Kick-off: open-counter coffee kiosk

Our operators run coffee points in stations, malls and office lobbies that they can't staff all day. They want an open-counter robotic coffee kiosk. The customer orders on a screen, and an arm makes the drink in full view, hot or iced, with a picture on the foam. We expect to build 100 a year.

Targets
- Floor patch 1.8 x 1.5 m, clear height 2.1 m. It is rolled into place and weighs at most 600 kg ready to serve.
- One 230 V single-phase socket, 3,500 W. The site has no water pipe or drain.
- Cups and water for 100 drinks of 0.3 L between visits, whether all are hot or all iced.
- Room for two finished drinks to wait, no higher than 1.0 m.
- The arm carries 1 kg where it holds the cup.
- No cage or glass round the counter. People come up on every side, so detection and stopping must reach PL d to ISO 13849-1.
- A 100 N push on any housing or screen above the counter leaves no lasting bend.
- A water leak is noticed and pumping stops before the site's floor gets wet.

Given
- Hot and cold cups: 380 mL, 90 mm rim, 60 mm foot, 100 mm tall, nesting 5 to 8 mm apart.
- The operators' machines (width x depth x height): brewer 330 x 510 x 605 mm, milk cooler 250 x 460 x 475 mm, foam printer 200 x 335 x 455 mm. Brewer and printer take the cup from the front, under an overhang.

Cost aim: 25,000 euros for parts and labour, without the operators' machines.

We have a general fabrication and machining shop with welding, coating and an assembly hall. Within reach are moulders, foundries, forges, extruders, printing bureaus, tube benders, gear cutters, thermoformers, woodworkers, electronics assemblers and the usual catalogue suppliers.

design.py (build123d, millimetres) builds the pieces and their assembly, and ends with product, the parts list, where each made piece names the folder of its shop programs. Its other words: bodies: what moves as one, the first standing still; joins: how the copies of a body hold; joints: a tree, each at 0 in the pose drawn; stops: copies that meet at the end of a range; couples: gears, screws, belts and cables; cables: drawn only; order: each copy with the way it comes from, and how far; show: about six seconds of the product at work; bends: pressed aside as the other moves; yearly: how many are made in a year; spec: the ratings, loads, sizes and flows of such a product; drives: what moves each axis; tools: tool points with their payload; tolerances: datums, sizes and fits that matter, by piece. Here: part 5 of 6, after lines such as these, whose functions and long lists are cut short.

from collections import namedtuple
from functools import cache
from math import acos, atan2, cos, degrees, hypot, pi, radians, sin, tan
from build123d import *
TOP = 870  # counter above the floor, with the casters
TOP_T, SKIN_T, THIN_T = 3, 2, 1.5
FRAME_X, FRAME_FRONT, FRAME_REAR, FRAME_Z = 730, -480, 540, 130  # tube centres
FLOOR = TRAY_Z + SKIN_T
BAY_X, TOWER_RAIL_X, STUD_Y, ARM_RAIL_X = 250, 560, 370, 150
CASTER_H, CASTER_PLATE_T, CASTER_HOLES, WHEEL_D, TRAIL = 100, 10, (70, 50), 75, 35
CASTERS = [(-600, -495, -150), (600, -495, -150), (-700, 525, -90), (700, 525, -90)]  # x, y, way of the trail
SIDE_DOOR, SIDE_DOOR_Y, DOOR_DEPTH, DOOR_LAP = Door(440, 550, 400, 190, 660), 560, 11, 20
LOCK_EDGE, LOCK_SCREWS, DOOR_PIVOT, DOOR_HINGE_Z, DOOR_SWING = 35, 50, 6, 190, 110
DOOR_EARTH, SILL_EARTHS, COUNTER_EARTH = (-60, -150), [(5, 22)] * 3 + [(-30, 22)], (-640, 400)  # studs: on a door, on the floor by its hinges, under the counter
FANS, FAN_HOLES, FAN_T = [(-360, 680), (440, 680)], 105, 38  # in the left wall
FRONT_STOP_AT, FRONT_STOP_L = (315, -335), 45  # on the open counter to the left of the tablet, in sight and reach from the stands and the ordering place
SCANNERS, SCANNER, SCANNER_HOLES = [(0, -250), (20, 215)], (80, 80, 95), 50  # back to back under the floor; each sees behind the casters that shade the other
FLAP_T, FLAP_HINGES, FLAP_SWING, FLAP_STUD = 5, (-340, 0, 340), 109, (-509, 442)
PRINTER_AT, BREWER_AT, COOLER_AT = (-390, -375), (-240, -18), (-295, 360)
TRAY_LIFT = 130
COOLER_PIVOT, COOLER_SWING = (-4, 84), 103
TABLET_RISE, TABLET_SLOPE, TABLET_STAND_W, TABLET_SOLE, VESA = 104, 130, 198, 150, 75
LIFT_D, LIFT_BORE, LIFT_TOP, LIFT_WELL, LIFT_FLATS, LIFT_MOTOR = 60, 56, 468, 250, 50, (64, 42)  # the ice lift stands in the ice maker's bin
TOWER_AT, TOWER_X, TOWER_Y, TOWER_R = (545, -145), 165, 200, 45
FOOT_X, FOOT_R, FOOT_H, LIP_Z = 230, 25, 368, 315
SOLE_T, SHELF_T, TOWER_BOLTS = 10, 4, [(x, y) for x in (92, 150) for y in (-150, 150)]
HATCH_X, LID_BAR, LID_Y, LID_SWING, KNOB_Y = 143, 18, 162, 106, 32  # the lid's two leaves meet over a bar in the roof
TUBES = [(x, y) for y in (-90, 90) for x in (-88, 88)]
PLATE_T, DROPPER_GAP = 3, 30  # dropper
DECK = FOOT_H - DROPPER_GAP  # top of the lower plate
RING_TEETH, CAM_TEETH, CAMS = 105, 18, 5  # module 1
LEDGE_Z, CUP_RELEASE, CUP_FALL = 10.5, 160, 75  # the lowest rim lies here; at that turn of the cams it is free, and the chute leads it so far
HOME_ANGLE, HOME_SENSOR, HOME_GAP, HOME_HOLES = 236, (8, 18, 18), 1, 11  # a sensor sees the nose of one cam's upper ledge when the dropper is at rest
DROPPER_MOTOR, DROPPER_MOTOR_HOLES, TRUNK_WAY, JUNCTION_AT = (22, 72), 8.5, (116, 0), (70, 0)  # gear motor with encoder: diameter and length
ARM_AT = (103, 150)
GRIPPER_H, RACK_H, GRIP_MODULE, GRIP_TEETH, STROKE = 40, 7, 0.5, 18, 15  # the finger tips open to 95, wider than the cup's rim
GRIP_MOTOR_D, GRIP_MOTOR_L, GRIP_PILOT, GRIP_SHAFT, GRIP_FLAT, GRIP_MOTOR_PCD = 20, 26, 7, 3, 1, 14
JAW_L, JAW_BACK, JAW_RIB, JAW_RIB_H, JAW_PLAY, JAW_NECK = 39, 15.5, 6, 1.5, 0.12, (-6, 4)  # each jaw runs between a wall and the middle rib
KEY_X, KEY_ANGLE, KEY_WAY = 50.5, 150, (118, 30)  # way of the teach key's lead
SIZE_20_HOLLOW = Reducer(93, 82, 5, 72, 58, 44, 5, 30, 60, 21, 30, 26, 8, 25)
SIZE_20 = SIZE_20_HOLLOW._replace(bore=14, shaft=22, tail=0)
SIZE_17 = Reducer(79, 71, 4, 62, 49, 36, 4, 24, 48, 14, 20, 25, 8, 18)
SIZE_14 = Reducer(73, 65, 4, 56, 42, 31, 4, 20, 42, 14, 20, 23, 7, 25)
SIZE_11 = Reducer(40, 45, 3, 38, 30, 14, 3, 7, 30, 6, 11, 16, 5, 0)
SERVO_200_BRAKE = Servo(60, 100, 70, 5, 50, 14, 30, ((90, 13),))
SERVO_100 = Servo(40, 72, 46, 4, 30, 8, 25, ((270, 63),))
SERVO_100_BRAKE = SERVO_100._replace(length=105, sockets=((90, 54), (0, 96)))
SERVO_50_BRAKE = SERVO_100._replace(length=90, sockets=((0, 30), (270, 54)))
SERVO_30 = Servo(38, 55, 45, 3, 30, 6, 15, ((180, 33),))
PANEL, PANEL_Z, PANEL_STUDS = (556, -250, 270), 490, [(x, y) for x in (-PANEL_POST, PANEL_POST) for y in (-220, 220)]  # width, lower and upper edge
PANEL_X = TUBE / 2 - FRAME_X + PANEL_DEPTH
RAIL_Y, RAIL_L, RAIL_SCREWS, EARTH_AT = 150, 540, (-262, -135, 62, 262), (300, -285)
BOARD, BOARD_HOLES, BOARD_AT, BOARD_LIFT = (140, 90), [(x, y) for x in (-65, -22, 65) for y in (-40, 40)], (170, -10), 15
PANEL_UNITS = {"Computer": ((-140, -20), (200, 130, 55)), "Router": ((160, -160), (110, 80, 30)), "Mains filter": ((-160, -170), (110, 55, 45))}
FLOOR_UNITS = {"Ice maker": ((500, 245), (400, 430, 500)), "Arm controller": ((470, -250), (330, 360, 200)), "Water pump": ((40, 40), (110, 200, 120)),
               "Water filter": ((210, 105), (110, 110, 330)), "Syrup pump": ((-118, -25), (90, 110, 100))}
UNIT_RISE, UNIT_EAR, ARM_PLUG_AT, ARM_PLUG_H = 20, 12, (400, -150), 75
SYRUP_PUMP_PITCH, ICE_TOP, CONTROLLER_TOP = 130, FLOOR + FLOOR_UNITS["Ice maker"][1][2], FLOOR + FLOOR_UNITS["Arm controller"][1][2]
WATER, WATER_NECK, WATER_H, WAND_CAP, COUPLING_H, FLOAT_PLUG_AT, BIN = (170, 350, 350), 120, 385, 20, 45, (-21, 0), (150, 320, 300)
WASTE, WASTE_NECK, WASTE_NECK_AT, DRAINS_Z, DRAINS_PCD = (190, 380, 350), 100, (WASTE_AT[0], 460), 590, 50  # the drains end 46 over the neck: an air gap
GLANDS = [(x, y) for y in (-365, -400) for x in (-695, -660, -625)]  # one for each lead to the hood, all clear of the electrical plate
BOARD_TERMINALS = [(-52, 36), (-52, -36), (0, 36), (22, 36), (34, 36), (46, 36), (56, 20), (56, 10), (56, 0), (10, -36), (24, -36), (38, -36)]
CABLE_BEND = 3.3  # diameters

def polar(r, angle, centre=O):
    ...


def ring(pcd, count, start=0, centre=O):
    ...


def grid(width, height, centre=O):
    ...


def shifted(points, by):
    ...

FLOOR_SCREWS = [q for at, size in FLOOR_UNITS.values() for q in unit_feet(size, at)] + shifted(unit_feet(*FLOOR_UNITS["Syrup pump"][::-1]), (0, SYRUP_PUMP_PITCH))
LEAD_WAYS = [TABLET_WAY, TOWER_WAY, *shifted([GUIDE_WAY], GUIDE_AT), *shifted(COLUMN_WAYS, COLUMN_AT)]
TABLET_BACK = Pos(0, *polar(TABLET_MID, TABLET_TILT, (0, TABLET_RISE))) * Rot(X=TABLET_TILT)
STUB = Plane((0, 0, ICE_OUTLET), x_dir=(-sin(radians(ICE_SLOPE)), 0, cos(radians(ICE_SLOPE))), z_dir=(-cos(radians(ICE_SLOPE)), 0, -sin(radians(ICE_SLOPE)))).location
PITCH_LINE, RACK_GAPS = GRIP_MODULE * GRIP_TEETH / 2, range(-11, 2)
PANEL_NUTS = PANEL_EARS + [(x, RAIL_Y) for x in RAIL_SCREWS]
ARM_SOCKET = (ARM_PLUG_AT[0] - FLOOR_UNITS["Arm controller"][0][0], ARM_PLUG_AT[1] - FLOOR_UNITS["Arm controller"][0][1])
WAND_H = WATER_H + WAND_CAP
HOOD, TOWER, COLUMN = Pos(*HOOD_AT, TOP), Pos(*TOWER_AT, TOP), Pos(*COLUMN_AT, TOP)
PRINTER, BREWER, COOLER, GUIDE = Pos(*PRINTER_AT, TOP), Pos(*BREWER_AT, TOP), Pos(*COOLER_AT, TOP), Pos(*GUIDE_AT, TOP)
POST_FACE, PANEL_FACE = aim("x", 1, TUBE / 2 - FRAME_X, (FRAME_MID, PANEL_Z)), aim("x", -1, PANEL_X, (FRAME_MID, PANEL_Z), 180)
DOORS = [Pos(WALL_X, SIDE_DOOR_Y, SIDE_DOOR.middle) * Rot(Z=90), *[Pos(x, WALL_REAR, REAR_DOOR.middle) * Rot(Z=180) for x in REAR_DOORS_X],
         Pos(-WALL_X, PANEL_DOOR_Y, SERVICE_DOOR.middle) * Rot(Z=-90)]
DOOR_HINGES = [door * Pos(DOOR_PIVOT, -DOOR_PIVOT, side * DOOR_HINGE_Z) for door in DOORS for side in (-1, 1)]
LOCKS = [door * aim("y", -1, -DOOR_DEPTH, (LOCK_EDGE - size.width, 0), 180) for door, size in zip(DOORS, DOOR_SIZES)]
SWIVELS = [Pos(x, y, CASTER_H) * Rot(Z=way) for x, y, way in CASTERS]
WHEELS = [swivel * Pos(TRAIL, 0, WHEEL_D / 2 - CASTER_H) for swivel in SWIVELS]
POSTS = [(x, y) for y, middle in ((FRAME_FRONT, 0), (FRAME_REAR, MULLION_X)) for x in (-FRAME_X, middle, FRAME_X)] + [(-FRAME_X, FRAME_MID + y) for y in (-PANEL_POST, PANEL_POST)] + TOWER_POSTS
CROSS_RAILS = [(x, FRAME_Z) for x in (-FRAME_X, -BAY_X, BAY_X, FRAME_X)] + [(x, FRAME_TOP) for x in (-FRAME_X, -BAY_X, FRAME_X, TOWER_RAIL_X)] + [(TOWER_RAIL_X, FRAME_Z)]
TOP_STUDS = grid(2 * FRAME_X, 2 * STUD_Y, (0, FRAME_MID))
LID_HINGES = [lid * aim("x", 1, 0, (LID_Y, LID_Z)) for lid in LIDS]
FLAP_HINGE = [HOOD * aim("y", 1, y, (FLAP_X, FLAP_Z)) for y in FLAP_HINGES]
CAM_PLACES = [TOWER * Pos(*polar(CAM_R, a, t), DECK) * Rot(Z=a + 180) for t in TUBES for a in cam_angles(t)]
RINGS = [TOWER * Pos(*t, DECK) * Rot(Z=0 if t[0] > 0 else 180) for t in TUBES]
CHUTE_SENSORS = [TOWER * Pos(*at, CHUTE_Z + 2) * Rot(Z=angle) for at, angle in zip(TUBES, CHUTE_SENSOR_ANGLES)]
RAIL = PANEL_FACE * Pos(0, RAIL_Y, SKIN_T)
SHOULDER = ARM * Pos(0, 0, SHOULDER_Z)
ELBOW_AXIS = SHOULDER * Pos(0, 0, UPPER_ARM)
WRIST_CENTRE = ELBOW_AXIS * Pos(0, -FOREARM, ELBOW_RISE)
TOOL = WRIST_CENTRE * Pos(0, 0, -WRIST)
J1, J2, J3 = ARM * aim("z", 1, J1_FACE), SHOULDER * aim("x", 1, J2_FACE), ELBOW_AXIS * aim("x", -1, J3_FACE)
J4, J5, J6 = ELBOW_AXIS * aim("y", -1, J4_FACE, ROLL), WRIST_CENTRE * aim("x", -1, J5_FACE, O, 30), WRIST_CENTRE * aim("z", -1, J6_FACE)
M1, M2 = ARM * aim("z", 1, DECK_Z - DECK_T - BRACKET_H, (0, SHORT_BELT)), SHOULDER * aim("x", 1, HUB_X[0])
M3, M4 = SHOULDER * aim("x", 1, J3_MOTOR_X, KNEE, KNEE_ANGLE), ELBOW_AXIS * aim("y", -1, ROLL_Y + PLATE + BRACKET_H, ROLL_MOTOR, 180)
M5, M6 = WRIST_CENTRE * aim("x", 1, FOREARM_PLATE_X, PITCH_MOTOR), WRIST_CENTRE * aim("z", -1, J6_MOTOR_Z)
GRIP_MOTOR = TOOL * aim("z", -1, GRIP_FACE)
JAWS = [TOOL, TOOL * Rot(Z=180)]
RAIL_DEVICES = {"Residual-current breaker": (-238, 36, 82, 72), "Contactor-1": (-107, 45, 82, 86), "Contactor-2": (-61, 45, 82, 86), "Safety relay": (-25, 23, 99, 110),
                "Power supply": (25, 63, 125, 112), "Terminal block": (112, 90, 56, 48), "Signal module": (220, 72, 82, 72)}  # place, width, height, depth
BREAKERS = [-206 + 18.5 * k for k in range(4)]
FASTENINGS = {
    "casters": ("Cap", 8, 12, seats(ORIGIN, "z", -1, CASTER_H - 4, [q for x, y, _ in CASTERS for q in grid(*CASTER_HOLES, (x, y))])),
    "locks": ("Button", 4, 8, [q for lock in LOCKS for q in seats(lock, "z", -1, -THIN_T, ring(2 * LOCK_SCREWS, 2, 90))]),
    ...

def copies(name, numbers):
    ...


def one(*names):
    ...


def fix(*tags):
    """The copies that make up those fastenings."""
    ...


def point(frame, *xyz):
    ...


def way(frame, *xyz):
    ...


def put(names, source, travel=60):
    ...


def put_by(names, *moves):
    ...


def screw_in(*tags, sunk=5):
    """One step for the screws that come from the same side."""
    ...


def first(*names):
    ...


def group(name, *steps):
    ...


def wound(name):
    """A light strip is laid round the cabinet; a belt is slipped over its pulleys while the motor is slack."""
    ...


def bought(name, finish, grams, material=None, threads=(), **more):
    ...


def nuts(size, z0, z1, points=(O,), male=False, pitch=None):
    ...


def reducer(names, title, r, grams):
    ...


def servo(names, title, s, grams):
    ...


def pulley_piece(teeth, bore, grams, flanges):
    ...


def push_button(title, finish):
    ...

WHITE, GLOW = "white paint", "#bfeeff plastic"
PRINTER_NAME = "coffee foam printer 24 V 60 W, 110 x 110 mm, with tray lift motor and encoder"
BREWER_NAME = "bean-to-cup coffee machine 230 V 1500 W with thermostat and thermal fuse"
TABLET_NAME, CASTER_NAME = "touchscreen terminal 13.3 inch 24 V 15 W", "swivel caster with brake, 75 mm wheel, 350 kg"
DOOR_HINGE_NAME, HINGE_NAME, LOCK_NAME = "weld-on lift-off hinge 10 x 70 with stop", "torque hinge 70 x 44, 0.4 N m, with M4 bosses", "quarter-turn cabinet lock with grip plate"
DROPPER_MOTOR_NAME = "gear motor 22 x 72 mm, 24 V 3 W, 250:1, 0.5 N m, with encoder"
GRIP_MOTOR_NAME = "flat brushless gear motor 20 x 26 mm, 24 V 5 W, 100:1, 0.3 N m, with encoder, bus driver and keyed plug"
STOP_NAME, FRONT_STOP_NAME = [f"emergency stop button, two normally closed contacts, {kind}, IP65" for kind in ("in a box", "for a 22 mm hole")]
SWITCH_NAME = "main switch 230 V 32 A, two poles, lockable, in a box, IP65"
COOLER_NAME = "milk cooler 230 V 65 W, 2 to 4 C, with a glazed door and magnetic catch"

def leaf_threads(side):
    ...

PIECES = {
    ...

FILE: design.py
    "Door hinge": bought(DOOR_HINGE_NAME + ", pin half", WHITE, 26, "mild steel S235"), "Door hinge knuckle": bought(DOOR_HINGE_NAME + ", socket half", WHITE, 20, "mild steel S235"),
    "Hinge": bought(HINGE_NAME, "stainless steel", 30, "stainless steel", leaf_threads(-1)), "Hinge leaf": bought(HINGE_NAME, "stainless steel", 26, "stainless steel", leaf_threads(1)),
    "Lock": bought(LOCK_NAME, "#6a7078 paint", 160, "zinc", nuts(4, 0, 7.2, ring(2 * LOCK_SCREWS, 2, 90))), "Lock barrel": bought(LOCK_NAME, "chrome", 25, "zinc", nuts(4, -16.5, -6)),
    "Stop block": bought("self-adhesive stop block 24 x 24 x 24", "black plastic", 12, "ABS"),
    "Flap stud": bought("stud knob 14, M4", "chrome", 8, "brass", nuts(4, 0, 6)), "Lid knob": bought("knob 20, M4", "stainless steel", 28, "stainless steel", nuts(4, 0, 9)),
    "Upper light strip": bought("silicone LED strip 12 x 18, 24 V 30 W", GLOW, 900, "silicone"), "Lower light strip": bought("silicone LED strip 12 x 18, 24 V 14 W", GLOW, 420, "silicone"),
    "Light bar": bought("LED bar 280 mm, 24 V 3 W", GLOW, 40, "PC"), "Light ring": bought("LED ring 320 mm, 24 V 8 W", GLOW, 90, "PC"),
    "Disc tape": bought("double-sided foam tape 12 x 1", "white rubber", 9, "foam"),
    "Fan": bought("fan 120 x 38, 24 V 12 W, 300 m3/h", "black plastic", 260, "PBT-GF30", nuts(4, 0, 12, grid(FAN_HOLES, FAN_HOLES))),
    "Emergency stop": bought(STOP_NAME, "yellow plastic", 120, "PC", nuts(4, 0, 10, ring(48, 2))), "Emergency stop button": bought(STOP_NAME, "red plastic", 25, "PC"),
    "Front emergency stop": bought(FRONT_STOP_NAME, "yellow plastic", 45, "PC", nuts(22, 0, -FRONT_STOP_L, male=True, pitch=1.5)), "Front emergency stop button": bought(FRONT_STOP_NAME, "red plastic", 25, "PC"),
    "Stop nut": bought("lock nut M22 x 1.5", "black plastic", 1.5, "PA6", nuts(22, 0, 5, pitch=1.5)), "Reset button": push_button("reset push button switch 16 mm, 24 V, IP65", "blue plastic"),
    "Safety scanner": bought("safety laser scanner 24 V 4 W, 270 degrees, 3 m field, PL d", "black plastic", 670, "aluminium", nuts(5, 0, -10, grid(SCANNER_HOLES, SCANNER_HOLES))),
    "Mains inlet": bought("mains inlet socket 230 V 16 A with earth and cord grip, IP44", "blue plastic", 150, "PA6", nuts(4, 0, 10, ring(48, 2))),
    "DIN rail": bought("DIN rail 35 x 7.5, 540 long", "zinc steel", 180, "steel"),
    "Main switch": bought(SWITCH_NAME, "yellow plastic", 220, "PC", nuts(4, 0, 10, ring(48, 2))), "Main switch handle": bought(SWITCH_NAME, "red plastic", 20, "PC"),
    "Residual-current breaker": bought("residual-current breaker 230 V 25 A 30 mA, DIN rail clip", "light grey plastic", 210, "PA6"),
    "Circuit breaker": bought("circuit breaker 230 V 10 A, DIN rail clip", "light grey plastic", 110, "PA6"),
    "Contactor": bought("contactor 230 V 12 A, three poles and a mirror contact, coil 24 V, DIN rail clip", "dark grey plastic", 350, "PA6"),
    "Safety relay": bought("safety relay 24 V, two channels, with monitored reset, DIN rail clip", "yellow plastic", 190, "PA6"),
    "Power supply": bought("power supply 230 V to 24 V 20 A, DIN rail clip", "aluminium", 1000, "aluminium"),
    "Terminal block": bought("terminal block 24 A with earth, 15 ways, eight of them with fuses for 24 V, DIN rail clip", "grey plastic", 160, "PA6"),
    "Signal module": bought("Modbus input and relay module 24 V, eight inputs and four relays, DIN rail clip", "light grey plastic", 160, "PC"),
    "Computer": bought("industrial computer 24 V 25 W", "black paint", 1500, "steel"),
    "Router": bought("mobile router 24 V 5 W", "dark grey paint", 300, "steel"),
    "Mains filter": bought("mains filter 230 V 20 A", "zinc steel", 450, "steel"),
    "Ice maker": bought("nugget ice maker 230 V 550 W, 100 kg a day, with 8 kg bin and agitator, 24 V output for its lift, remote input and drain pump", "stainless steel", 55000, "steel"),
    "Arm controller": bought("six-axis servo controller 230 V 600 W with drivers, four brake outputs, and inputs for safe torque off and safely limited speed and torque", "dark grey paint", 8000, "steel",
                             nuts(40, CONTROLLER_TOP - FLOOR, CONTROLLER_TOP - FLOOR + 15, [ARM_SOCKET], male=True, pitch=1.5)),
    "Arm plug": bought("keyed hybrid plug M40, 230 V 10 A, 40 poles, with crimp contacts", "zinc steel", 240, "zinc", nuts(40, 0, 15, pitch=1.5)),
    "Water pump": bought("demand pump set 24 V 40 W, 3 bar, with pressure switch, bypass, check valve, accumulator and changeover valve", "black plastic", 2600, "PP"),
    "Water filter": bought("water filter cartridge with foot", "white plastic", 2000, "PP"), "Syrup pump": bought("peristaltic pump 24 V 10 W", "light grey plastic", 500, "ABS"),
    "Suction wand": bought("suction wand with cap, foot valve and 24 V float switch, coupling insert and M8 socket", "white plastic", 140, "PP", nuts(8, WAND_H, WAND_H + 8, [FLOAT_PLUG_AT], male=True, pitch=1)),
    "Hose coupling": bought("quick-release coupling for 3/8 inch hose, with shut-off valve and latch clip", "white plastic", 14, "acetal (POM)"),
    "Float plug": bought("keyed M8 plug, 24 V, IP67", "black plastic", 5, "PA6", nuts(8, 0, 8, pitch=1)),
    "Level sensor": bought("ultrasonic level sensor M12, 24 V, 20 to 400 mm", "steel", 25, "brass", nuts(12, 0, -45, male=True, pitch=1)),
    "Leak sensor": bought("leak sensor 24 V, self-adhesive", "blue plastic", 20, "ABS"),
    "Water container": bought("water canister 19 L with handle, full", "#9cc8ee plastic", 19900, "HDPE"), "Syrup bottle": bought("syrup bottle 1 L, full", "#8a5a22 plastic", 1350, "PET"),
    "Waste tank": bought("waste canister 24 L with handle", "white plastic", 1200, "HDPE"), "Grounds bin": bought("bin 13 L", "dark grey plastic", 800, "HDPE"),
    "Foam printer": bought(PRINTER_NAME, "white plastic", 9500, "ABS"), "Printer column": bought(PRINTER_NAME, "#14181f plastic", 4500, "ABS"),
    "Printer screen": bought(PRINTER_NAME, "#202428 plastic", 600, "ABS"), "Printer tray": bought(PRINTER_NAME, "white plastic", 400, "ABS"),
    "Brewer": bought(BREWER_NAME, "#121316 plastic", 15000, "ABS"), "Brewer screen": bought(BREWER_NAME, "#1b1d22 plastic", 700, "ABS"), "Brewer spout": bought(BREWER_NAME, "stainless steel", 500, "stainless steel"),
    "Drip tray": bought(BREWER_NAME, "stainless steel", 700, "stainless steel"), "Bean hopper": bought("bean hopper with lid", "black plastic", 350, "ABS"),
    "Milk cooler": bought(COOLER_NAME, "#1a1a1c plastic", 12000, "ABS"), "Cooler door": bought(COOLER_NAME, "clear", 360, "acrylic"),
    "Milk bottle": bought("milk bottle 1.3 L, full", "white plastic", 1350, "HDPE", prop=True),
    "Junction box": bought("junction box 24 V with terminals, self-adhesive", "light grey plastic", 40, "ABS"),
    "Guide sensor": bought("photoelectric sensor 24 V in a box", "white plastic", 60, "ABS"), "Chute sensor": bought("photoelectric sensor 24 V, miniature, with background suppression", "white plastic", 8, "ABS"),
    "Home sensor": bought("reflective home switch 24 V, miniature, range 2 mm", "black plastic", 4, "PBT-GF30", nuts(3, 0, 7, ring(HOME_HOLES, 2, 90))),
    "Stand sensor": bought("photoelectric sensor M12, 24 V", "#d8453c plastic", 25, "brass", nuts(12, 0, -45, male=True, pitch=1)),
    "Sensor nut": bought("thin nut M12 x 1", "brass", 4.5, "brass", nuts(12, 0, -4, pitch=1)),
    "Cup": bought("paper cup 380 mL", "#d9a070 paint", 12, "card", prop=True),
    "Paper cup": bought("paper cup 380 mL, plain", "#b89470 paint", 12, "card", prop=True), "Cold cup": bought("cold cup 380 mL", "#e6f0f6 plastic", 10, "PP", prop=True),
    "Paper cup stack": bought("stack of 70 paper cups 380 mL", "#b89470 paint", 840, "card", prop=True), "Cold cup stack": bought("stack of 70 cold cups 380 mL", "#e6f0f6 plastic", 700, "PP", prop=True),
    "Tablet": bought(TABLET_NAME, "#1a1b1f plastic", 1100, "ABS", nuts(4, 0, 9, grid(VESA, VESA))), "Tablet screen": bought(TABLET_NAME, "#b9b8dc plastic", 150, "glass"),
    "Ice button": push_button("push button switch 16 mm, 24 V, IP65", "black plastic"), "Button nut": bought("thin nut M16 x 1", "brass", 2.8, "brass", nuts(16, 0, 3, pitch=1)),
    "Dropper motor": bought(DROPPER_MOTOR_NAME, "steel", 110, "steel", nuts(2.5, 0, -4.5, ring(2 * DROPPER_MOTOR_HOLES, 2))), "Dropper motor shaft": bought(DROPPER_MOTOR_NAME, "steel", 5.5, "steel"),

    **reducer("J1", "strain wave reducer size 20, 50:1, hollow shaft, with crossed-roller bearing and seals", SIZE_20_HOLLOW, 1250),
    **reducer("J2", "strain wave reducer size 20, 100:1, with crossed-roller bearing and seals", SIZE_20, 980),
    **reducer("J3", "strain wave reducer size 17, 80:1, with input shaft, crossed-roller bearing and seals", SIZE_17, 720),
    **reducer("Wrist", "strain wave reducer size 14, 50:1, hollow shaft, with crossed-roller bearing and seals", SIZE_14, 520),
    **reducer("J6", "strain wave reducer size 11, 50:1, with crossed-roller bearing and seals", SIZE_11, 160),
    **servo("J1", "AC servo motor 100 W, 0.32 N m, 3000 rpm, with absolute encoder", SERVO_100, 450),
    **servo("J2", "AC servo motor 200 W, 0.64 N m, 3000 rpm, with absolute encoder and 24 V brake 1.3 N m", SERVO_200_BRAKE, 1150),
    **servo("J3", "AC servo motor 100 W, 0.32 N m, 3000 rpm, with absolute encoder and 24 V brake 0.35 N m", SERVO_100_BRAKE, 640),
    **servo("Wrist", "AC servo motor 50 W, 0.16 N m, 3000 rpm, with absolute encoder and 24 V brake 0.32 N m", SERVO_50_BRAKE, 480),
    **servo("J6", "AC servo motor 30 W, 0.095 N m, 3500 rpm, with absolute encoder", SERVO_30, 220),
    "Motor pulley": pulley_piece(24, 8, 12, "with flanges"), "Input pulley": pulley_piece(36, 20, 19, "without flanges"), "J1 pulley": pulley_piece(48, 30, 30, "without flanges"),
    "J1 guard tube": bought("cable guard tube of the hollow size 20 unit", "white plastic", 3, "acetal (POM)"),
    "J4 guard tube": bought("flanged cable guard tube of the hollow size 14 unit", "stainless steel", 13, "stainless steel"),
    **{f"{joint} belt": bought(f"toothed belt {length}-3M-9, 3 mm pitch", "black rubber", round(length / 45), "rubber") for joint, length in (("J1", 210), ("J3", 363), ("J4", 192), ("J5", 300))},
    "Teach key": bought("membrane key 24 V, self-adhesive", "black plastic", 2, "PET"), "Wrist plug": bought("M8 socket for other tools, 4 poles, with its sealing cap", "black plastic", 12, "PA6", nuts(8, 0, -4, male=True, pitch=1)),
    "Gripper motor": bought(GRIP_MOTOR_NAME, "steel", 42, "steel", nuts(2, 0, -4.5, ring(GRIP_MOTOR_PCD, 2))), "Gripper motor shaft": bought(GRIP_MOTOR_NAME, "steel", 1.1, "steel"),
}

ARM_JOINTS = [  # name, on, moves, place, axis, range from the parked pose
    ("J1", "cabinet", "turret", J1, (0, 0, 1), (-175, 175)), ("J2", "turret", "upper arm", SHOULDER, (1, 0, 0), (-50, 130)),
    ("J3", "upper arm", "elbow", ELBOW_AXIS, (1, 0, 0), (-120, 50)), ("J4", "elbow", "forearm", J4, (0, -1, 0), (-175, 175)),
    ("J5", "forearm", "wrist", WRIST_CENTRE, (1, 0, 0), (-210, 30)), ("J6", "wrist", "gripper", TOOL, (0, 0, -1), (-180, 180))]
BELT_DRIVES = [  # joint, the link that carries the drive, motor, reducer, its ratio, pulley, and the names of their parts
    ("J1", "cabinet", M1, J1, 50, "J1 pulley-1", "J1 {}-1"), ("J3", "upper arm", M3, J3, 80, "Input pulley-1", "J3 {}-1"),
    ("J4", "elbow", M4, J4, 50, "Input pulley-2", "Wrist {}-1"), ("J5", "forearm", M5, J5, 50, "Input pulley-3", "Wrist {}-2")]
DOOR_NAMES, DOOR_COPIES = ["side door", "right rear door", "left rear door", "electrical door"], ["Side door-1", "Rear door-1", "Service door-1", "Service door-2"]
DOOR_EXTRAS = [[], copies("Air duct", 2), [], []]

BODIES = {
    "cabinet": one("Countertop"),
    "turret": one("J1 flexspline", "Turret plate", "Turret cheek", "Right turret cap", "Left turret cap", "J2 flexspline", "J1 guard tube", "Dowel-1", "Diamond dowel-1")
    + fix("J1 output", "turret cheek", "right cap", "left cap", "J2 output"),
    "upper arm": one("Upper link", "Right arm shell", "Left arm shell", "Cover back", "J2 reducer", "J2 motor", "J3 reducer", "J3 motor", "J3 belt") + copies("Arm cover", 2) + copies("Cover post", 4)
    + fix("J2 case", "J2 motor", "J3 case", "J3 motor", "right shell", "left shell", "right cover", "left cover"),
    "elbow": one("J3 flexspline", "Elbow cheek", "Roll plate", "Elbow nose", "Elbow cap", "Motor bracket-2", "Wrist motor-1", "Wrist reducer-1", "J4 belt", "Dowel-2", "Diamond dowel-2")
    + fix("J3 output", "roll plate", "elbow nose", "elbow cap", "J4 case", "J4 motor", "J4 bracket"),
    "forearm": one("Wrist flexspline-1", "Forearm hub", "Forearm plate", "Forearm sleeve", "Belt cover", "Cable cover", "Teach key", "Wrist motor-2", "Wrist reducer-2", "J5 belt", "J4 guard tube", "Dowel-3", "Diamond dowel-3")
    + fix("J4 output", "forearm plate", "belt cover", "cable cover", "J5 case", "J5 motor"),
    "wrist": one("Wrist flexspline-2", "Wrist body", "Wrist cover", "Wrist adapter", "Wrist plug", "J6 motor", "J6 reducer") + fix("J5 output", "wrist cover", "J6 case", "adapter"),
    "gripper": one("J6 flexspline", "Tool flange", "Diamond pin", "Gripper body", "Jaw guide", "Gripper lid", "Gripper motor") + fix("J6 output", "gripper", "grip motor", "gripper lid", "jaw guide"),
    "pinion": one("Gripper pinion", "Gripper motor shaft"),
    "right jaw": one("Jaw-1", "Finger-1", "Finger pad-1") + fix("right finger"), "left jaw": one("Jaw-2", "Finger-2", "Finger pad-2") + fix("left finger"),
    "J2 rotor": one("J2 rotor", "J2 wave generator", "Shaft key") + fix("J2 shaft"), "J6 rotor": one("J6 rotor", "J6 wave generator"),
    "printer tray": one("Printer tray"), "ice auger": one("Ice auger"), "cooler door": one("Cooler door"),
    "flap": one("Flap", "Flap stud") + copies("Hinge leaf", 3) + fix("flap", "flap stud"),     **{f"{side} lid": one(f"Tower lid-{n}", f"Lid knob-{n}", f"Hinge leaf-{n + 3}") + fix(f"{side} lid", f"{side} knob") for n, side in ((1, "rear"), (2, "front"))},
}
JOINTS = [{"name": name, "type": "hinge", "on": on, "moves": moves, "at": point(place, 0, 0, 0), "axis": list(axis), "range": list(span)} for name, on, moves, place, axis, span in ARM_JOINTS]
COUPLES, STOPS = [], []


def hinge_joint(name, on, place, sign=1, **more):
    JOINTS.append({"name": name, "type": "hinge", "on": on, "moves": name, "at": point(place, 0, 0, 0), "axis": way(place, 0, 0, sign), **more})


for n, (joint, link, motor, unit, ratio, wheel_name, part) in enumerate(BELT_DRIVES, 1):
    BODIES[f"{joint} input"] = [part.format("wave generator"), wheel_name] + fix(f"{joint} input pulley")
    BODIES[f"{joint} rotor"] = [part.format("rotor"), f"Motor pulley-{n}"] + fix(f"{joint} motor pulley")
    hinge_joint(f"{joint} input", link, unit)
    hinge_joint(f"{joint} rotor", link, motor)
    COUPLES += [{"follows": f"{joint} input", "drive": joint, "ratio": -ratio, "between": [part.format("wave generator"), part.format("flexspline")], "unit": True},
                {"follows": f"{joint} rotor", "drive": f"{joint} input", "between": [f"Motor pulley-{n}", wheel_name], "belt": f"{joint} belt-1"}]
for joint, link, unit, ratio in (("J2", "upper arm", J2, 100), ("J6", "wrist", J6, -50)):
    hinge_joint(f"{joint} rotor", link, unit)
    COUPLES.append({"follows": f"{joint} rotor", "drive": joint, "ratio": ratio, "between": one(f"{joint} wave generator", f"{joint} flexspline"), "unit": True})

GRIP_TURN = degrees(STROKE / PITCH_LINE)
hinge_joint("pinion", "gripper", GRIP_MOTOR, range=[0, GRIP_TURN])
for n, (name, place) in enumerate(zip(("right jaw", "left jaw"), JAWS), 1):
    JOINTS.append({"name": name, "type": "slide", "on": "gripper", "moves": name, "at": point(place, 0, (JAW_RIB + JAW_BACK) / 2, RACK_H / 2 - GRIPPER_H), "axis": way(place, 1, 0, 0), "range": [0, STROKE]})
    COUPLES.append({"follows": name, "drive": "pinion", "ratio": STROKE / GRIP_TURN, "between": [f"Jaw-{n}", "Gripper pinion-1"]})

LOWEST_CUPS = one("Cold cup", "Paper cup", "Cold cup-2", "Paper cup-2")

for n, (at, cup) in enumerate(zip(TUBES, LOWEST_CUPS), 1):
    driven, ring_name = (n - 1) * CAMS + 1, f"ring gear {n}"
    BODIES[f"cup {n}"] = [cup]
    JOINTS.append({"name": f"cup {n}", "type": "slide", "on": "cabinet", "moves": f"cup {n}", "at": point(TOWER, *at, DECK + LEDGE_Z), "axis": [0, 0, -1], "range": [0, CUP_FALL],
                   "after": {f"dropper {n}": CUP_RELEASE}, "holds_by": "load"})  # it falls by its weight, and goes on freely past the chute into the fingers
    STOPS.append({"joint": f"cup {n}", "at": 0, "between": [cup, cup.replace("-", " stack-")]})
    BODIES[ring_name] = [f"Ring gear-{n}"]
    hinge_joint(ring_name, "cabinet", RINGS[n - 1])
    COUPLES.append({"follows": ring_name, "drive": f"dropper {n}", "ratio": -CAM_TEETH / RING_TEETH, "between": [f"Ring gear-{n}", f"Dropper cam-{driven}"]})
    for k in range(driven, driven + CAMS):
        name = f"dropper {n}" if k == driven else f"cam {k}"
        BODIES[name] = [f"Dropper cam-{k}"] + [f"Dropper motor shaft-{n}"] * (k == driven)
        hinge_joint(name, "cabinet", CAM_PLACES[k - 1])
        if k > driven:
            COUPLES.append({"follows": name, "drive": ring_name, "ratio": -RING_TEETH / CAM_TEETH, "between": [f"Dropper cam-{k}", f"Ring gear-{n}"]})

JOINTS.append({"name": "printer tray", "type": "slide", "on": "cabinet", "moves": "printer tray", "at": point(PRINTER, -90, 0, 80), "axis": [0, 0, 1], "range": [0, TRAY_LIFT]})
hinge_joint("ice auger", "cabinet", COLUMN * Pos(Z=LIFT_TOP), -1)
hinge_joint("flap", "cabinet", FLAP_HINGE[1], -1, range=[0, FLAP_SWING], holds_by=["Hinge-2", "Hinge leaf-2"])  # the three hinges hold twice its weight
hinge_joint("cooler door", "cabinet", COOLER * Pos(*COOLER_PIVOT, 230), range=[0, COOLER_SWING], holds_by=one("Cooler door", "Milk cooler"))
STOPS.append({"joint": "flap", "at": 0, "between": one("Flap", "Stop block-1")})
for n, side in enumerate(("rear", "front"), 1):
    hinge_joint(f"{side} lid", "cabinet", LID_HINGES[n - 1], -1, range=[0, LID_SWING], holds_by=one(f"Tower lid-{n}", "Lid ledge"))  # shut, it lies on the ledge; open, it leans past upright
    STOPS.append({"joint": f"{side} lid", "at": 0, "between": one(f"Tower lid-{n}", "Lid ledge")})
for n, name in enumerate(DOOR_NAMES, 1):
    BODIES[name] = [DOOR_COPIES[n - 1], *DOOR_EXTRAS[n - 1], f"Lock-{n}", f"Earth stud-{n + 2}", f"Earth nut-{n + 2}", *copies("Door peg", (2 * n - 1, 2 * n)), *copies("Door hinge knuckle", (2 * n - 1, 2 * n))] + fix("locks")[2 * n - 2:2 * n]
    BODIES[name + " lock"] = [f"Lock barrel-{n}", f"Lock cam-{n}", fix("lock cams")[n - 1]]
    hinge_joint(name, "cabinet", DOOR_HINGES[2 * n - 1], range=[0, DOOR_SWING], after={name + " lock": 90}, holds_by="hand", lifts_off=True)
    hinge_joint(name + " lock", name, LOCKS[n - 1], holds_by=[f"Lock barrel-{n}", f"Lock-{n}"])  # it turns a quarter, between stops inside the lock
    STOPS.append({"joint": name, "at": DOOR_SWING, "between": [f"Door hinge knuckle-{2 * n}", f"Door hinge-{2 * n}"]})
for n in range(1, len(CASTERS) + 1):
    BODIES[f"swivel {n}"], BODIES[f"wheel {n}"] = [f"Caster fork-{n}"], [f"Caster wheel-{n}"]
    hinge_joint(f"swivel {n}", "cabinet", SWIVELS[n - 1])
    hinge_joint(f"wheel {n}", f"swivel {n}", WHEELS[n - 1] * Rot(X=90), holds_by=[f"Caster wheel-{n}", f"Caster fork-{n}"])


def joined(how, name, *others):
    return [[*one(name, other), how] for other in others]


FLOOR_NUTS = copies("Floor nut", len(FLOOR_SCREWS))
RAIL_OVER = {FRAME_FRONT: "Long rail-3", FRAME_REAR: "Long rail-4", -FRAME_X: "Cross rail-5", FRAME_X: "Cross rail-7", TOWER_RAIL_X: "Cross rail-8"}
JOINS = [  # MIG welds on frame and skins, TIG on the thin sheet; seams that show are dressed flush
    *[j for n, (_, z) in enumerate(CROSS_RAILS, 1) for j in joined("weld", f"Cross rail-{n}", *copies("Long rail", (1, 2) if z == FRAME_Z else (3, 4)))],
    *[j for n, (x, y) in enumerate(POSTS, 1) for j in joined("weld", f"Post-{n}", "Floor tray", RAIL_OVER.get(y) or RAIL_OVER[x])],
    *joined("weld", "Tower plate", "Cross rail-7", "Cross rail-8"), *joined("weld", "Drain bracket", "Long rail-4"),
    *[j for n in (1, 2) for j in joined("weld", f"Arm rail-{n}", "Long rail-3", "Long rail-4", "Arm plate")],
    *[j for n in range(1, 5) for j in joined("weld", f"Caster plate-{n}", f"Long rail-{(n + 1) // 2}")],
    *[j for n in range(1, 5) for j in joined("weld", f"Panel stud-{n}", f"Post-{6 + (n + 1) // 2}")],
    *[j for n, on in enumerate(["Post-8", "Countertop", *DOOR_COPIES, *["Floor tray"] * len(DOORS), "Hood end"], 1) for j in joined("weld", f"Earth stud-{n}", on)],
    *joined("weld", "Floor tray", "Long rail-1", "Long rail-2", "Cross rail-4", "Cross rail-9", "Front wall", "Rear wall"),
    *joined("weld", "Front wall", "Rear wall", "Lower fascia", "Ledge", "Door hinge-1", "Door hinge-2"),
    *joined("weld", "Lower fascia", "Ledge"), *joined("weld", "Rear wall", *copies("Door hinge", range(3, 9))),
    *[j for n in range(1, 5) for j in joined("weld", f"Tray rim-{n}", "Floor tray")], *joined("weld", "Tray rim-1", "Tray rim-2"), *joined("weld", "Tray rim-3", "Tray rim-4"),
    *[j for n in (1, 2) for j in joined("weld", f"Tray corner-{n}", "Floor tray", "Front wall")],
    *[j for n, lintel in enumerate((7, 8, 8, 9, 9, 10), 1) for j in joined("weld", f"Wall rib-{n}", "Front wall" if n == 6 else "Rear wall", "Floor tray", f"Wall rib-{lintel}")],
    *[j for n, rail in enumerate(("Long rail-4", "Long rail-4", "Cross rail-5", "Cross rail-7"), 7) for j in joined("weld", f"Wall rib-{n}", "Front wall" if n == 10 else "Rear wall", rail)],
    *joined("weld", "Wall rib-2", "Post-5"), *joined("weld", "Wall rib-4", "Post-7"), *joined("weld", "Wall rib-5", "Post-8"),
    *joined("weld", "Rear door", *copies("Air duct", 2)), *joined("weld", "Air duct-1", "Air duct-2"),
    *[j for n in range(1, 9) for j in joined("weld", DOOR_COPIES[(n - 1) // 2], f"Door hinge knuckle-{n}", f"Door peg-{n}")],
    *joined("weld", "Countertop", "Upper fascia", "Edge band", *copies("Counter stud", 4), *copies("Weld nut", 12)), *joined("weld", "Upper fascia", "Edge band", "Soffit"),
    *joined("weld", "Hood", "Hood end", "Hood beam", *copies("Hood rim", 2)),
    *joined("weld", "Tower foot", "Tower liner", "Tower sole", "Tower shelf"), *joined("weld", "Tower head-1", "Tower head-2", "Head floor", "Head roof"),
    *joined("weld", "Tower head-2", "Head floor", "Head roof"), *joined("weld", "Head roof", "Lid ledge"),
    *joined("weld", "Column cap", "Weld nut-13"), *joined("weld", "Column sole", "Ice column", "Column side", *copies("Column gusset", 2)), *joined("weld", "Ice column", "Column side", *copies("Column gusset", 2)),
    *joined("glue", "Front wall", "Upper light strip", "Lower light strip"), *joined("glue", "Light disc", "Light ring", "Disc tape"), *joined("glue", "Countertop", "Disc tape", *copies("Stop block", range(2, 8))),
    *joined("glue", "Hood", "Stop block-1"), *joined("glue", "Head roof", "Light bar-3", "Light bar-4"), *joined("glue", "Head floor", "Light bar-1", "Light bar-2"),
    *joined("glue", "Dropper base", *copies("Cup chute", 4)), *[j for n in range(1, 5) for j in joined("glue", f"Cup chute-{n}", f"Chute sensor-{n}")],
    *joined("glue", "Dropper top", "Junction box"), *joined("glue", "Belt cover", "Teach key"), *joined("glue", "Floor tray", *copies("Leak sensor", 2)),
    *joined("glue", "Ice lift", "Ice lagging"), *joined("glue", "Ice maker", "Duct seal"),
    *joined("glue", "Arm cover-2", "Cover back"), *joined("glue", "Finger-1", "Finger pad-1"), *joined("glue", "Finger-2", "Finger pad-2"),
    *joined("glue", "Gripper pinion", "Gripper motor shaft"), *joined("glue", "Gripper body", "Diamond pin-1"), *joined("glue", "Arm plate", "Diamond pin-2"),
    *joined("glue", "J6 rotor", "J6 wave generator"),  # with retaining compound, over the shaft's flat
    *joined("press", "Arm plate", "Foot dowel"), *[j for n, host in enumerate(("Turret plate", "Elbow cheek", "Forearm hub"), 1) for j in joined("press", host, f"Dowel-{n}") + joined("glue", host, f"Diamond dowel-{n}")],
    *joined("press", "J1 flexspline", "J1 guard tube"),
    *joined("press", "Countertop", *copies("Cable bush", len(LEAD_WAYS))), *joined("press", "Front wall", *copies("Light bush", 2)), *joined("press", "Floor tray", *copies("Light bush", (3, 4)), *FLOOR_NUTS), *joined("press", "Rear wall", *copies("Wall bush", 3)),
    *joined("press", "Head floor", "Wall bush-4"), *joined("press", "Dropper base", *copies("Tower bush", 2)), *joined("press", "Dropper top", *copies("Tower bush", (3, 4))),
    *joined("press", "Electrical plate", *copies("Clinch nut", len(PANEL_NUTS))),
    *joined("press", "Ice hose", "Ice lift", "Ice tube"), *joined("clamp", "Ice hose", *copies("Hose clip", 2)),  # the hose is pushed on by hand, and its clips hold it
    *joined("clamp", "DIN rail", *RAIL_DEVICES, *copies("Circuit breaker", 4)), *joined("clamp", "Ice tube", "Ice sensor"), *joined("rests", "Ice maker", "Ice lift"),
    *[j for n in (1, 2) for j in joined("clamp", f"Suction wand-{n}", f"Hose coupling-{n}")],
    *joined("rests", "Countertop", "Foam printer", "Brewer", "Milk cooler", "Grounds chute"), *joined("rests", "Brewer", "Bean hopper"), *joined("rests", "Milk cooler", "Milk bottle"), *joined("rests", "Cup stand-2", "Cup"), *joined("rests", "Drain cup", "Drain grid"),
    *joined("rests", "Floor tray", *copies("Water container", 2), *copies("Syrup bottle", 2), "Waste tank", "Grounds bin"), *joined("rests", "Dropper top", *copies("Cup tube", 4)),
    *[j for n in (1, 2) for j in joined("rests", f"Water container-{n}", f"Suction wand-{n}")],
]

UP, DOWN, RIGHT, LEFT, BACK, FRONT = (0, 0, 1), (0, 0, -1), (1, 0, 0), (-1, 0, 0), (0, 1, 0), (0, -1, 0)


def unit_parts(part):
    return [part.format(name) for name in ("reducer", "flexspline", "wave generator")]


def pulley_groups(n):
    """Motor and reducer of a belt drive, each with its pulley."""
    joint, _, motor, unit, _, wheel_name, part = BELT_DRIVES[n - 1]
    return [group(f"{joint} motor", first(part.format("motor"), part.format("rotor")), put(f"Motor pulley-{n}", way(motor, 0, 0, 1), 20), *screw_in(f"{joint} motor pulley")),
            group(f"{joint} reducer", first(*unit_parts(part)), put(wheel_name, way(unit, 0, 0, -1), 20), *screw_in(f"{joint} input pulley"))]


def door_steps(n):
    """The door gets its lock on the bench, and is lowered onto its pins standing open; the cam goes on from inside."""
    door, out, inward, pair = DOORS[n - 1], way(LOCKS[n - 1], 0, 0, 1), way(LOCKS[n - 1], 0, 0, -1), (2 * n - 1, 2 * n)
    cam_way = [(100, 0, 0), (0, 0, -240), (0, 190, 0)] if DOOR_NAMES[n - 1] == "electrical door" else [(0, 0, 300), (0, 65, 0), (140, 65, 0)]
    return [group(DOOR_NAMES[n - 1], first(DOOR_COPIES[n - 1]), *[put(name, inward, 150) for name in DOOR_EXTRAS[n - 1]], put([f"Earth stud-{n + 2}", *copies("Door peg", pair)], inward, 20), put(f"Earth nut-{n + 2}", inward, 20),
                  put(copies("Door hinge knuckle", pair), way(door, 1, 0, 0), 20), put([f"Lock-{n}", f"Lock barrel-{n}"], out, 30),
                  put(fix("locks")[2 * n - 2:2 * n], inward, 15)),
            {**put_by("@" + DOOR_NAMES[n - 1], (0, 0, 26), way(door, 0, -60, 0)), "turn": {"at": point(DOOR_HINGES[2 * n - 1], 0, 0, 0), "axis": list(UP), "angle": 90}},
            *[put_by([name], way(door, 0, 15, 0), *[way(door, *step) for step in cam_way], (0, 0, 700)) for name in (f"Lock cam-{n}", fix("lock cams")[n - 1])]]


def under_counter(name, x, y, drop=50):
    """The way of a nut or screw, by the arm's opening."""
    return put_by(name, (0, 0, -drop), (ARM_AT[0] - x, ARM_AT[1] - y, 0), (0, 0, 300))


def from_above(tag):
    """Screws in the cabinet's floor come down between the rails, before the counter is on."""
    return [put_by(name, (0, 0, 600), (400 - place.position.X, 0, 0), (0, 0, 300)) for name, place in zip(fix(tag), FASTENINGS[tag][3])]


def by_rear_door(names):
    return put_by(names, (0, 0, 12), (0, 800, 0))


ORDER = [
    group("floor", first("Floor tray"), put(copies("Tray rim", (1, 3)), UP, 30), put([*copies("Tray rim", (2, 4)), *copies("Tray corner", 2)], UP, 30), put(FLOOR_NUTS, DOWN, 10)),
    first("Long rail-1"), put(copies("Cross rail", (1, 2, 3, 4, 9)), UP), put("Long rail-2", BACK), put(copies("Caster plate", 4), DOWN), put("@floor", UP), put(copies("Post", len(POSTS)), UP),
    put(copies("Long rail", (3, 4)), UP), put(copies("Cross rail", (5, 6, 7, 8)), UP), put(copies("Arm rail", 2), DOWN), put(["Arm plate", "Tower plate"], UP), put("Drain bracket", FRONT),
    put([*copies("Panel stud", 4), "Earth stud"], RIGHT),
    put(copies("Earth stud", range(7, 11)), UP, 20), put(copies("Earth nut", range(7, 11)), UP, 20),
    put(copies("Wall rib", 3), BACK), put(copies("Wall rib", (4, 5)), LEFT), put("Wall rib-6", RIGHT), put(copies("Wall rib", range(7, 11)), UP),
    put("Front wall", UP, 800), put("Rear wall", UP, 800), put("Lower fascia", FRONT, 150), put("Ledge", UP, 40), put(copies("Door hinge", 2), RIGHT, 20), put(copies("Door hinge", range(3, 7)), BACK, 20),
    put(copies("Door hinge", (7, 8)), LEFT, 20),
    *[put([f"Caster-{n}", f"Caster fork-{n}", f"Caster wheel-{n}"], DOWN) for n in range(1, 5)],
    *[put_by(fix("casters")[k::4], (0, 0, -13), (2 * x, 2 * y, 0)) for k, (x, y) in enumerate(grid(*CASTER_HOLES))],
    put_by(copies("Fan", 2), (120, 0, 0), (0, 0, 300)), *screw_in("fans"), put(["Emergency stop", "Emergency stop button"], BACK), put(["Main switch", "Main switch handle"], BACK),
    put(["Mains inlet", "Reset button"], BACK), *screw_in("wall boxes"), put("Button nut-2", FRONT, 30), put(copies("Wall bush", 3), FRONT, 10), put(copies("Light bush", 2), BACK, 10),
    put(copies("Light bush", (3, 4)), DOWN, 10), put(copies("Safety scanner", 2), DOWN), *from_above("scanner"), put([*copies("Hose tail", (2, 3, 4)), "Level sensor"], UP), put("Sensor nut-3", UP),
    put([*copies("Gland nut", (7, 8, 9)), "Sensor nut-4"], DOWN), put(["Foot dowel", "Diamond pin-2"], UP),
    group("rail", first("DIN rail"), *[put(name, FRONT, 560) for name in ["Residual-current breaker", *copies("Circuit breaker", 4), *list(RAIL_DEVICES)[1:]]]),
    group("electrics", first("Electrical plate"), put(copies("Clinch nut", len(PANEL_NUTS)), RIGHT, 10), put("@rail", LEFT, 150), *screw_in("rail", sunk=150),
          put(list(PANEL_UNITS), LEFT, 150), *screw_in("panel units"), put(copies("Board spacer", 6), LEFT, 150), *screw_in("board spacers"), put("Station board", LEFT, 150), *screw_in("board")),
    put_by("@electrics", (60, 0, 0), (0, 0, 700)), put([*copies("Lock nut", range(5, 9)), "Earth nut"], RIGHT, 20),
    put_by("Ice maker", (0, 0, 20), (-147, 0, 0), (0, 700, 0)), put_by("Arm controller", (0, 0, 20), (-770, 0, 0), (0, 1200, 0)), put("Duct seal", BACK),
    put_by("Water pump", (0, 0, 20), (160, 0, 0), (0, 900, 0)), put_by(["Water filter", *copies("Syrup pump", 2)], (0, 0, 20), (0, 900, 0)), *from_above("floor units"),
    put(["Arm plug", *copies("Leak sensor", 2)], UP),
    *[s for n in (2, 1) for s in (group(f"water {n}", first(f"Water container-{n}"), put(f"Suction wand-{n}", UP, WATER_H)), by_rear_door(f"@water {n}"))],
    by_rear_door([*copies("Syrup bottle", 2), "Waste tank", "Grounds bin"]), put([*copies("Hose coupling", 2), *copies("Float plug", 2)], UP, 30),
    *[step for n in range(1, len(DOORS) + 1) for step in door_steps(n)],
    group("tower foot", first("Tower foot"), put("Tower sole", DOWN), put("Tower liner", UP, 380), put("Tower shelf", UP), *screw_in("tower sole")),
    group("counter", first("Countertop"), put("Upper fascia", DOWN), put("Edge band", DOWN), put("Soffit", DOWN, 300), put([*copies("Counter stud", 4), *copies("Weld nut", 12), "Earth stud-2"], DOWN),
          put("Earth nut-2", DOWN), put([*copies("Hood grommet", 2), *copies("Stop block", range(2, 8))], UP, 10), put(copies("Cable bush", len(LEAD_WAYS)), DOWN, 10),
          put([*copies("Mains gland", 2), *copies("Signal gland", 4)], UP), put(["Front emergency stop", "Front emergency stop button"], UP), put([*copies("Gland nut", 6), "Stop nut"], DOWN),
          put([*copies("Cup stand", 2), "Drain cup"], UP), *screw_in("stands", "drain cup"), put("Hose tail", DOWN), put(copies("Stand sensor", 2), UP), put(copies("Sensor nut", 2), DOWN), put("Drain grid", UP)),
    put(copies("Spacer sleeve", 4), UP), put("@counter", UP, 400), *[under_counter(f"Lock nut-{n}", *at) for n, at in enumerate(TOP_STUDS, 1)], wound("Upper light strip"), put("Lower light strip", FRONT, 80),
    put("Grounds chute", UP, 400), put("@tower foot", UP), *[under_counter(name, *at, 100) for name, at in zip(fix("tower"), shifted(TOWER_BOLTS, TOWER_AT))],

    group("hood", first("Hood"), put("Hood end", LEFT), put("Hood beam", DOWN), put("Hood rim-1", BACK), put("Hood rim-2", FRONT),
          put("Earth stud-11", RIGHT, 20), put("Earth nut-11", RIGHT, 20), put("Stop block-1", BACK)),
    put("@hood", UP), *screw_in("hood", sunk=40),
    put_by(["Foam printer", "Printer column", "Printer screen", "Printer tray"], (0, 0, 25), (380, 0, 0)), put_by(["Brewer", "Brewer screen", "Brewer spout", "Drip tray"], (0, 0, 3), (530, 0, 0)), put("Bean hopper", UP),
    put(["Milk cooler", "Cooler door"], RIGHT, 540), {**put("Milk bottle", RIGHT, 130), "aside": {"Cooler door-1": [250, 200, 0]}},  # the door is swung open for it
    put("Cup guide", RIGHT, 120), put("Guide sensor", UP, 20), *screw_in("guide", sunk=45),
    group("flap", first("Flap"), put("Flap stud", RIGHT), *screw_in("flap stud"), *[put([f"Hinge-{n}", f"Hinge leaf-{n}"], LEFT) for n in (1, 2, 3)], *screw_in("flap")),
    put("@flap", RIGHT), *screw_in("flap hinges"),

    *pulley_groups(1),
    group("J1 drive", first("Motor bracket-1"), put("@J1 motor", DOWN), *screw_in("J1 motor")),
    group("base", first("Arm base"), put("@J1 reducer", UP), *screw_in("J1 case"), put("J1 guard tube", UP, 70), put("@J1 drive", DOWN, 110), wound("J1 belt"), *screw_in("J1 bracket")),
    put("@base", UP, 100), *screw_in("arm foot"), group("light disc", first("Light disc"), put(["Light ring", "Disc tape"], DOWN)), put("@light disc", UP, 140),
    put("Turret plate", UP), *screw_in("J1 output"), put(["Dowel-1", "Diamond dowel-1"], UP), put("Turret cheek", UP), *screw_in("turret cheek"),
    *pulley_groups(2),
    group("J2 motor", first("J2 motor", "J2 rotor"), put("Shaft key", BACK, 10)),
    group("upper arm", first("Upper link"), put("@J2 motor", LEFT), *screw_in("J2 motor"), put(unit_parts("J2 {}"), RIGHT), *screw_in("J2 case"), *screw_in("J2 shaft", sunk=25),
          put("@J3 motor", LEFT, 90), *screw_in("J3 motor"), put("@J3 reducer", RIGHT), *screw_in("J3 case"), wound("J3 belt"), put("Right arm shell", RIGHT, 120), *screw_in("right shell"),
          put("Arm cover-1", RIGHT), *screw_in("right cover", sunk=30), put(copies("Cover post", 4), LEFT, 20)),
    put_by("@upper arm", (-6, 0, 0), (0, 0, 200)), *screw_in("J2 output"),
    group("elbow cheek", first("Elbow cheek"), put(["Dowel-2", "Diamond dowel-2"], FRONT)), put("@elbow cheek", LEFT), *screw_in("J3 output"),
    *pulley_groups(3),
    group("J4 drive", first("Motor bracket-2"), put("@J4 motor", BACK), *screw_in("J4 motor")),
    group("roll", first("Roll plate"), put("@J4 reducer", FRONT), *screw_in("J4 case"), put("@J4 drive", BACK), wound("J4 belt"), *screw_in("J4 bracket")),
    put("@roll", FRONT, 140), *screw_in("roll plate"), put("Elbow nose", FRONT, 140), *screw_in("elbow nose"), put("Elbow cap", BACK, 90), *screw_in("elbow cap", sunk=40),
    put("Left arm shell", LEFT, 160), *screw_in("left shell", sunk=55),
    group("left cover", first("Arm cover-2"), put("Cover back", RIGHT, 20)), put("@left cover", LEFT), *screw_in("left cover", sunk=30),
    put("Right turret cap", RIGHT, 110), *screw_in("right cap"), put("Left turret cap", LEFT, 110), *screw_in("left cap", sunk=30),
    put("J4 guard tube", FRONT, 70), put("Forearm hub", FRONT), *screw_in("J4 output"), put("Forearm sleeve", FRONT, 90), put(["Dowel-3", "Diamond dowel-3"], RIGHT, 20),
    *pulley_groups(4),
    group("pitch", first("Forearm plate"), put("@J5 reducer", LEFT), *screw_in("J5 case"), put("@J5 motor", LEFT), *screw_in("J5 motor"), wound("J5 belt")),
    put("@pitch", RIGHT, 120), *screw_in("forearm plate"),
    group("J6 drive", first("Wrist adapter"), put(["J6 motor", "J6 rotor"], UP), put(unit_parts("J6 {}"), DOWN), *screw_in("J6 case")),
    group("wrist", first("Wrist body"), put("@J6 drive", DOWN, 100), *screw_in("adapter"), put("Wrist plug", LEFT), put("Wrist cover", UP, 80), *screw_in("wrist cover")),
    put("@wrist", LEFT, 80), *screw_in("J5 output", sunk=35), put("Cable cover", LEFT), *screw_in("cable cover", sunk=40), put("Belt cover", RIGHT), *screw_in("belt cover"), put("Teach key", way(Rot(X=KEY_ANGLE), 0, 1, 0), 10),
    put("Tool flange", DOWN), *screw_in("J6 output", sunk=15),
    group("gripper", first("Gripper body"), put("Diamond pin-1", UP)), put("@gripper", DOWN), *screw_in("gripper", sunk=30),
    group("jaws", first("Jaw guide"), put(["Gripper motor", "Gripper motor shaft"], UP), *screw_in("grip motor"), put("Gripper pinion", DOWN), put(copies("Jaw", 2), DOWN),
          put("Gripper lid", DOWN), *screw_in("gripper lid", sunk=40)),
    put("@jaws", DOWN), *screw_in("jaw guide", sunk=40),
    *[s for n, side, tag in ((1, FRONT, "right finger"), (2, BACK, "left finger")) for s in (group(tag, first(f"Finger-{n}"), put(f"Finger pad-{n}", side, 20)), put("@" + tag, DOWN), *screw_in(tag, sunk=40))],

    group("column", first("Column sole"), put("Ice column", UP), put("Column side", RIGHT, 100), put(copies("Column gusset", 2), RIGHT), put("Ice button", RIGHT), put("Button nut", LEFT, 30)),
    put("@column", UP), *screw_in("column"),
    group("ice lift", first("Ice lift", "Ice auger"), put("Ice lagging", DOWN, 900),
          *[put(name, way(STUB, 0, 0, 1)) for name in ("Ice hose", *copies("Hose clip", 2), "Ice tube")], put("Ice sensor", DOWN, 30)),
    put("@ice lift", UP, 1000),
    group("column cap", first("Column cap"), put("Weld nut-13", LEFT, 20)), put("@column cap", UP, 100), *screw_in("column cap"),
    group("dropper top", first("Dropper top"), *[put([f"Dropper motor-{n}", f"Dropper motor shaft-{n}"], UP) for n in range(1, 5)], *screw_in("dropper motors"), put("Junction box", UP),
          put(copies("Tower bush", (3, 4)), DOWN, 10)),
    group("droppers", first("Dropper base"), put([*copies("Cup chute", 4), *copies("Tower bush", 2)], DOWN), put(copies("Dropper post", 4), UP), *screw_in("dropper base"),
          put(copies("Home sensor", 4), UP), *screw_in("home sensors"), put(copies("Ring gear", 4), UP),
          put(copies("Dropper cam", 4 * CAMS), UP), put("@dropper top", UP), *screw_in("dropper top")),
    put("@droppers", UP, 130), put(copies("Head post", 4), UP, 20),
    *[put_by(f"Chute sensor-{n}", way(place, 5, 0, 0), (0, 0, -70), (-250, 0, 0)) for n, place in enumerate(CHUTE_SENSORS, 1)],
    group("roof", first("Head roof"), put("Lid ledge", DOWN)),
    group("head", first("Tower head-1"), put("Tower head-2", LEFT), put("Head floor", DOWN), put("@roof", UP), put("Wall bush-4", DOWN, 10),
          *[put_by(f"Light bar-{n}", (30 * side, 0, 0), (0, 0, 240), (0, -400, 0)) for n, side in ((1, 1), (2, -1))],
          put_by(copies("Light bar", (3, 4)), (0, 0, -240), (0, -400, 0)),
          *[put_by([f"Hinge-{n}", f"Hinge leaf-{n}"], (0, 0, -240), (0, 100 * side, 0)) for n, side in ((4, 1), (5, -1))], *screw_in("lid hinge")),
    put("@head", UP), *screw_in("head"), put(copies("Cup tube", 4), UP, 620), put(LOWEST_CUPS, UP, 750), put(copies("Cold cup stack", 2) + copies("Paper cup stack", 2), UP, 750),
    *[s for n, side in ((1, "rear"), (2, "front"))
      for s in (group(f"{side} lid", first(f"Tower lid-{n}"), put(f"Lid knob-{n}", UP), *screw_in(f"{side} knob")), put(f"@{side} lid", UP), *screw_in(f"{side} lid"))],
    group("tablet", first("Tablet stand"), put(["Tablet", "Tablet screen"], way(TABLET_BACK, 0, 0, 1)), *screw_in("tablet")), put("@tablet", UP), *screw_in("tablet stand"), put("Cup", UP),
]

DRIVES = [  # rated and peak are the lesser of what motor and reducer give
    {"joint": "J1", "by": one("J1 motor", "J1 rotor"), "rated": 24, "peak": 56, "speed": 176},
    {"joint": "J2", "by": one("J2 motor", "J2 rotor"), "rated": 40, "peak": 82, "speed": 176, "brake": True},
    {"joint": "J3", "by": one("J3 motor", "J3 rotor"), "rated": 22, "peak": 43, "speed": 148, "brake": True},
    {"joint": "J4", "by": one("Wrist motor-1", "Wrist rotor-1"), "rated": 5.4, "peak": 18, "speed": 237, "brake": True},
    {"joint": "J5", "by": one("Wrist motor-2", "Wrist rotor-2"), "rated": 5.4, "peak": 18, "speed": 237, "brake": True},
    {"joint": "J6", "by": one("J6 motor", "J6 rotor"), "rated": 3.3, "peak": 8.3, "speed": 400},
    {"joint": "pinion", "by": one("Gripper motor", "Gripper motor shaft"), "rated": 0.3, "peak": 0.5, "speed": 400},
    {"joint": "printer tray", "by": one("Printer column", "Printer tray"), "rated": 30, "peak": 60, "speed": 60},
    {"joint": "ice auger", "by": one("Ice lift", "Ice auger"), "rated": 2, "peak": 4, "speed": 900},
    *[{"joint": f"dropper {n}", "by": [f"Dropper motor-{n}", f"Dropper motor shaft-{n}"], "rated": 0.5, "peak": 0.9, "speed": 300} for n in range(1, 5)]]


def cable(d, finish, *corners):
    """A lead or hose through corners (x, y, z), rounded to bends; a corner on a moving link begins with that link's name."""
    bodies = [c[0] if isinstance(c[0], str) else "cabinet" for c in corners]
    spots = [Vector(*c[-3:]) for c in corners]
    ways = [(b - a).normalized() for a, b in zip(spots, spots[1:])]
    through = [(bodies[0], spots[0], ways[0])]
    for body, here, before, after in zip(bodies[1:], spots[1:], ways, ways[1:]):
        lead = CABLE_BEND * d * tan(radians(before.get_angle(after)) / 2)
        through += [(body, here - before * lead, before), (body, here + after * lead, after)]
    through.append((bodies[-1], spots[-1], ways[-1]))
    return {"d": d, "finish": finish, "through": [[body, [round(v, 2) for v in at], [round(v, 4) for v in on]] for body, at, on in through]}


def coil(*marks):
    """Corners (x, y, z), 30 degrees apart, of a spiral about z through marks (radius, angle, z)."""
    corners = []
    for start, end in zip(marks, marks[1:]):
        steps = round(abs(end[1] - start[1]) / 30)
        corners += [(*polar(r, angle), z) for k in range(bool(corners), steps + 1) for r, angle, z in [[a + (b - a) * k / steps for a, b in zip(start, end)]]]
    return corners


def wound_over(axis, links, corners):
    """A coil whose first half goes with one link and whose second with the next; it tightens and slackens as the joint turns."""
    half = len(corners) // 2
    return on(axis, *corners[:half], link=links[0]) + on(axis, *corners[half:], link=links[1])


def door_strap(door, size, sill_stud):
    """An earth wire with slack for the door's swing; it stays behind the jamb."""
    (x, z), (u, v), sill = DOOR_EARTH, sill_stud, FLOOR - size.middle
    return cable(4, EARTH, *on(door, (x, THIN_T - DOOR_DEPTH + 16, z), (x, v, z), (x, v, z + 40), link=DOOR_NAMES[DOORS.index(door)]), *on(door, (u, v, z + 40), (u, v, sill + 16)))


def on(frame, *points, link=None):
    return [(*([link] if link else []), *point(frame, *xyz)) for xyz in points]


def terminal(device, side, reach, along=0, out=35):
    """Two corners: at the upper (1) or lower (-1) terminals of a device on the rail, and that far from the rail."""
    u, _, height, _ = RAIL_DEVICES[device] if device in RAIL_DEVICES else (BREAKERS[device], 18, 82, 72)
    return on(RAIL, (u + along, side * height / 2, out), (u + along, side * reach, out))


def down(device, lane, along=0, out=62):
    """From a lower terminal straight down to that height, under the pan's edge; no drip can run along a lead to a terminal."""
    return terminal(device, -1, PANEL_Z + RAIL_Y - lane, along, out)


def socket(unit, along, rise, reach):
    """Two corners: on the front of a unit of the electrical plate, and that far from the plate."""
    (u, v), size = PANEL_UNITS.get(unit, (BOARD_AT, (0, 0, BOARD_LIFT + 1.6)))
    return on(PANEL_FACE, (u + along, v + rise, SKIN_T + size[2]), (u + along, v + rise, reach))


def across(d, finish, start, *rest):
    """From two corners square across to the next; a point given with None keeps that coordinate."""
    corners = list(start)
    for spot in rest:
        corners.append(tuple(last if new is None else new for last, new in zip(corners[-1], spot)))
    return cable(d, finish, *corners)


def jumper(d, finish, start, end):
    return cable(d, finish, *start, *end[::-1])


def fused(d, along, lane, forward, *rest):
    """From a fuse of the terminal block, forward past the board and down."""
    return across(d, GREY, terminal(BLOCK, -1, 62, along, 20), (PANEL_X - forward, _, _), (_, _, lane), *rest)


def board_lead(d, n, *rest):
    """From the board's nth terminal down to its lane under the pan."""
    u, v = BOARD_TERMINALS[n]
    return across(d, GREY, socket("board", u, v, 68 + 0.8 * v), (_, _, 236 - 5 * n), *rest)


def riser(n, height):
    """Up beside the electrical plate, to a lane under the counter."""
    return (_, -330 - 6 * n, _), (_, _, height)


def to_hood(n, height):
    return (*GLANDS[n], _), (_, _, TOP + height)


def to_motor(motor, s, n, sideways, lengthways, rise=0, link=None):
    """A corner that far over the top of a servo's nth socket."""
    side, behind = s.sockets[n]
    return on(motor * Rot(Z=side), (s.frame / 2 + 11 + rise, sideways, lengthways - behind), link=link)[0]


MAINS, GREY, EARTH, HOSE, PALE, _ = "black rubber", "grey plastic", "#7fb52a plastic", "#dfe8ea plastic", "white plastic", None
RCD, RELAY, BLOCK, MODULE = "Residual-current breaker", "Safety relay", "Terminal block", "Signal module"
SENSOR_WAY, BUTTON_WAY, LIFT_WAY, ICE_SENSOR_WAY = LEAD_WAYS[2:]
ICE_X, CONTROLLER_X = [at[0] - size[0] / 2 for at, size in (FLOOR_UNITS["Ice maker"], FLOOR_UNITS["Arm controller"])]
(PUMP_X, PUMP_Y), (FILTER_X, FILTER_Y), (SYRUP_X, SYRUP_Y) = [FLOOR_UNITS[name][0] for name in ("Water pump", "Water filter", "Syrup pump")]
PUMP_TOP, FILTER_TOP, SYRUP_TOP = [FLOOR + FLOOR_UNITS[name][1][2] for name in ("Water pump", "Water filter", "Syrup pump")]
BREWER_SIDE, PRINTER_REAR, VALVE_AT = BREWER_AT[1] + 163, PRINTER_AT[0] - 200, (PUMP_X - 25, PUMP_Y + 46)
SHELF, PLUG_TOP, DRAIN_TOP = FOOT_H + PLATE_T, CONTROLLER_TOP + ARM_PLUG_H, DRAINS_Z + 32
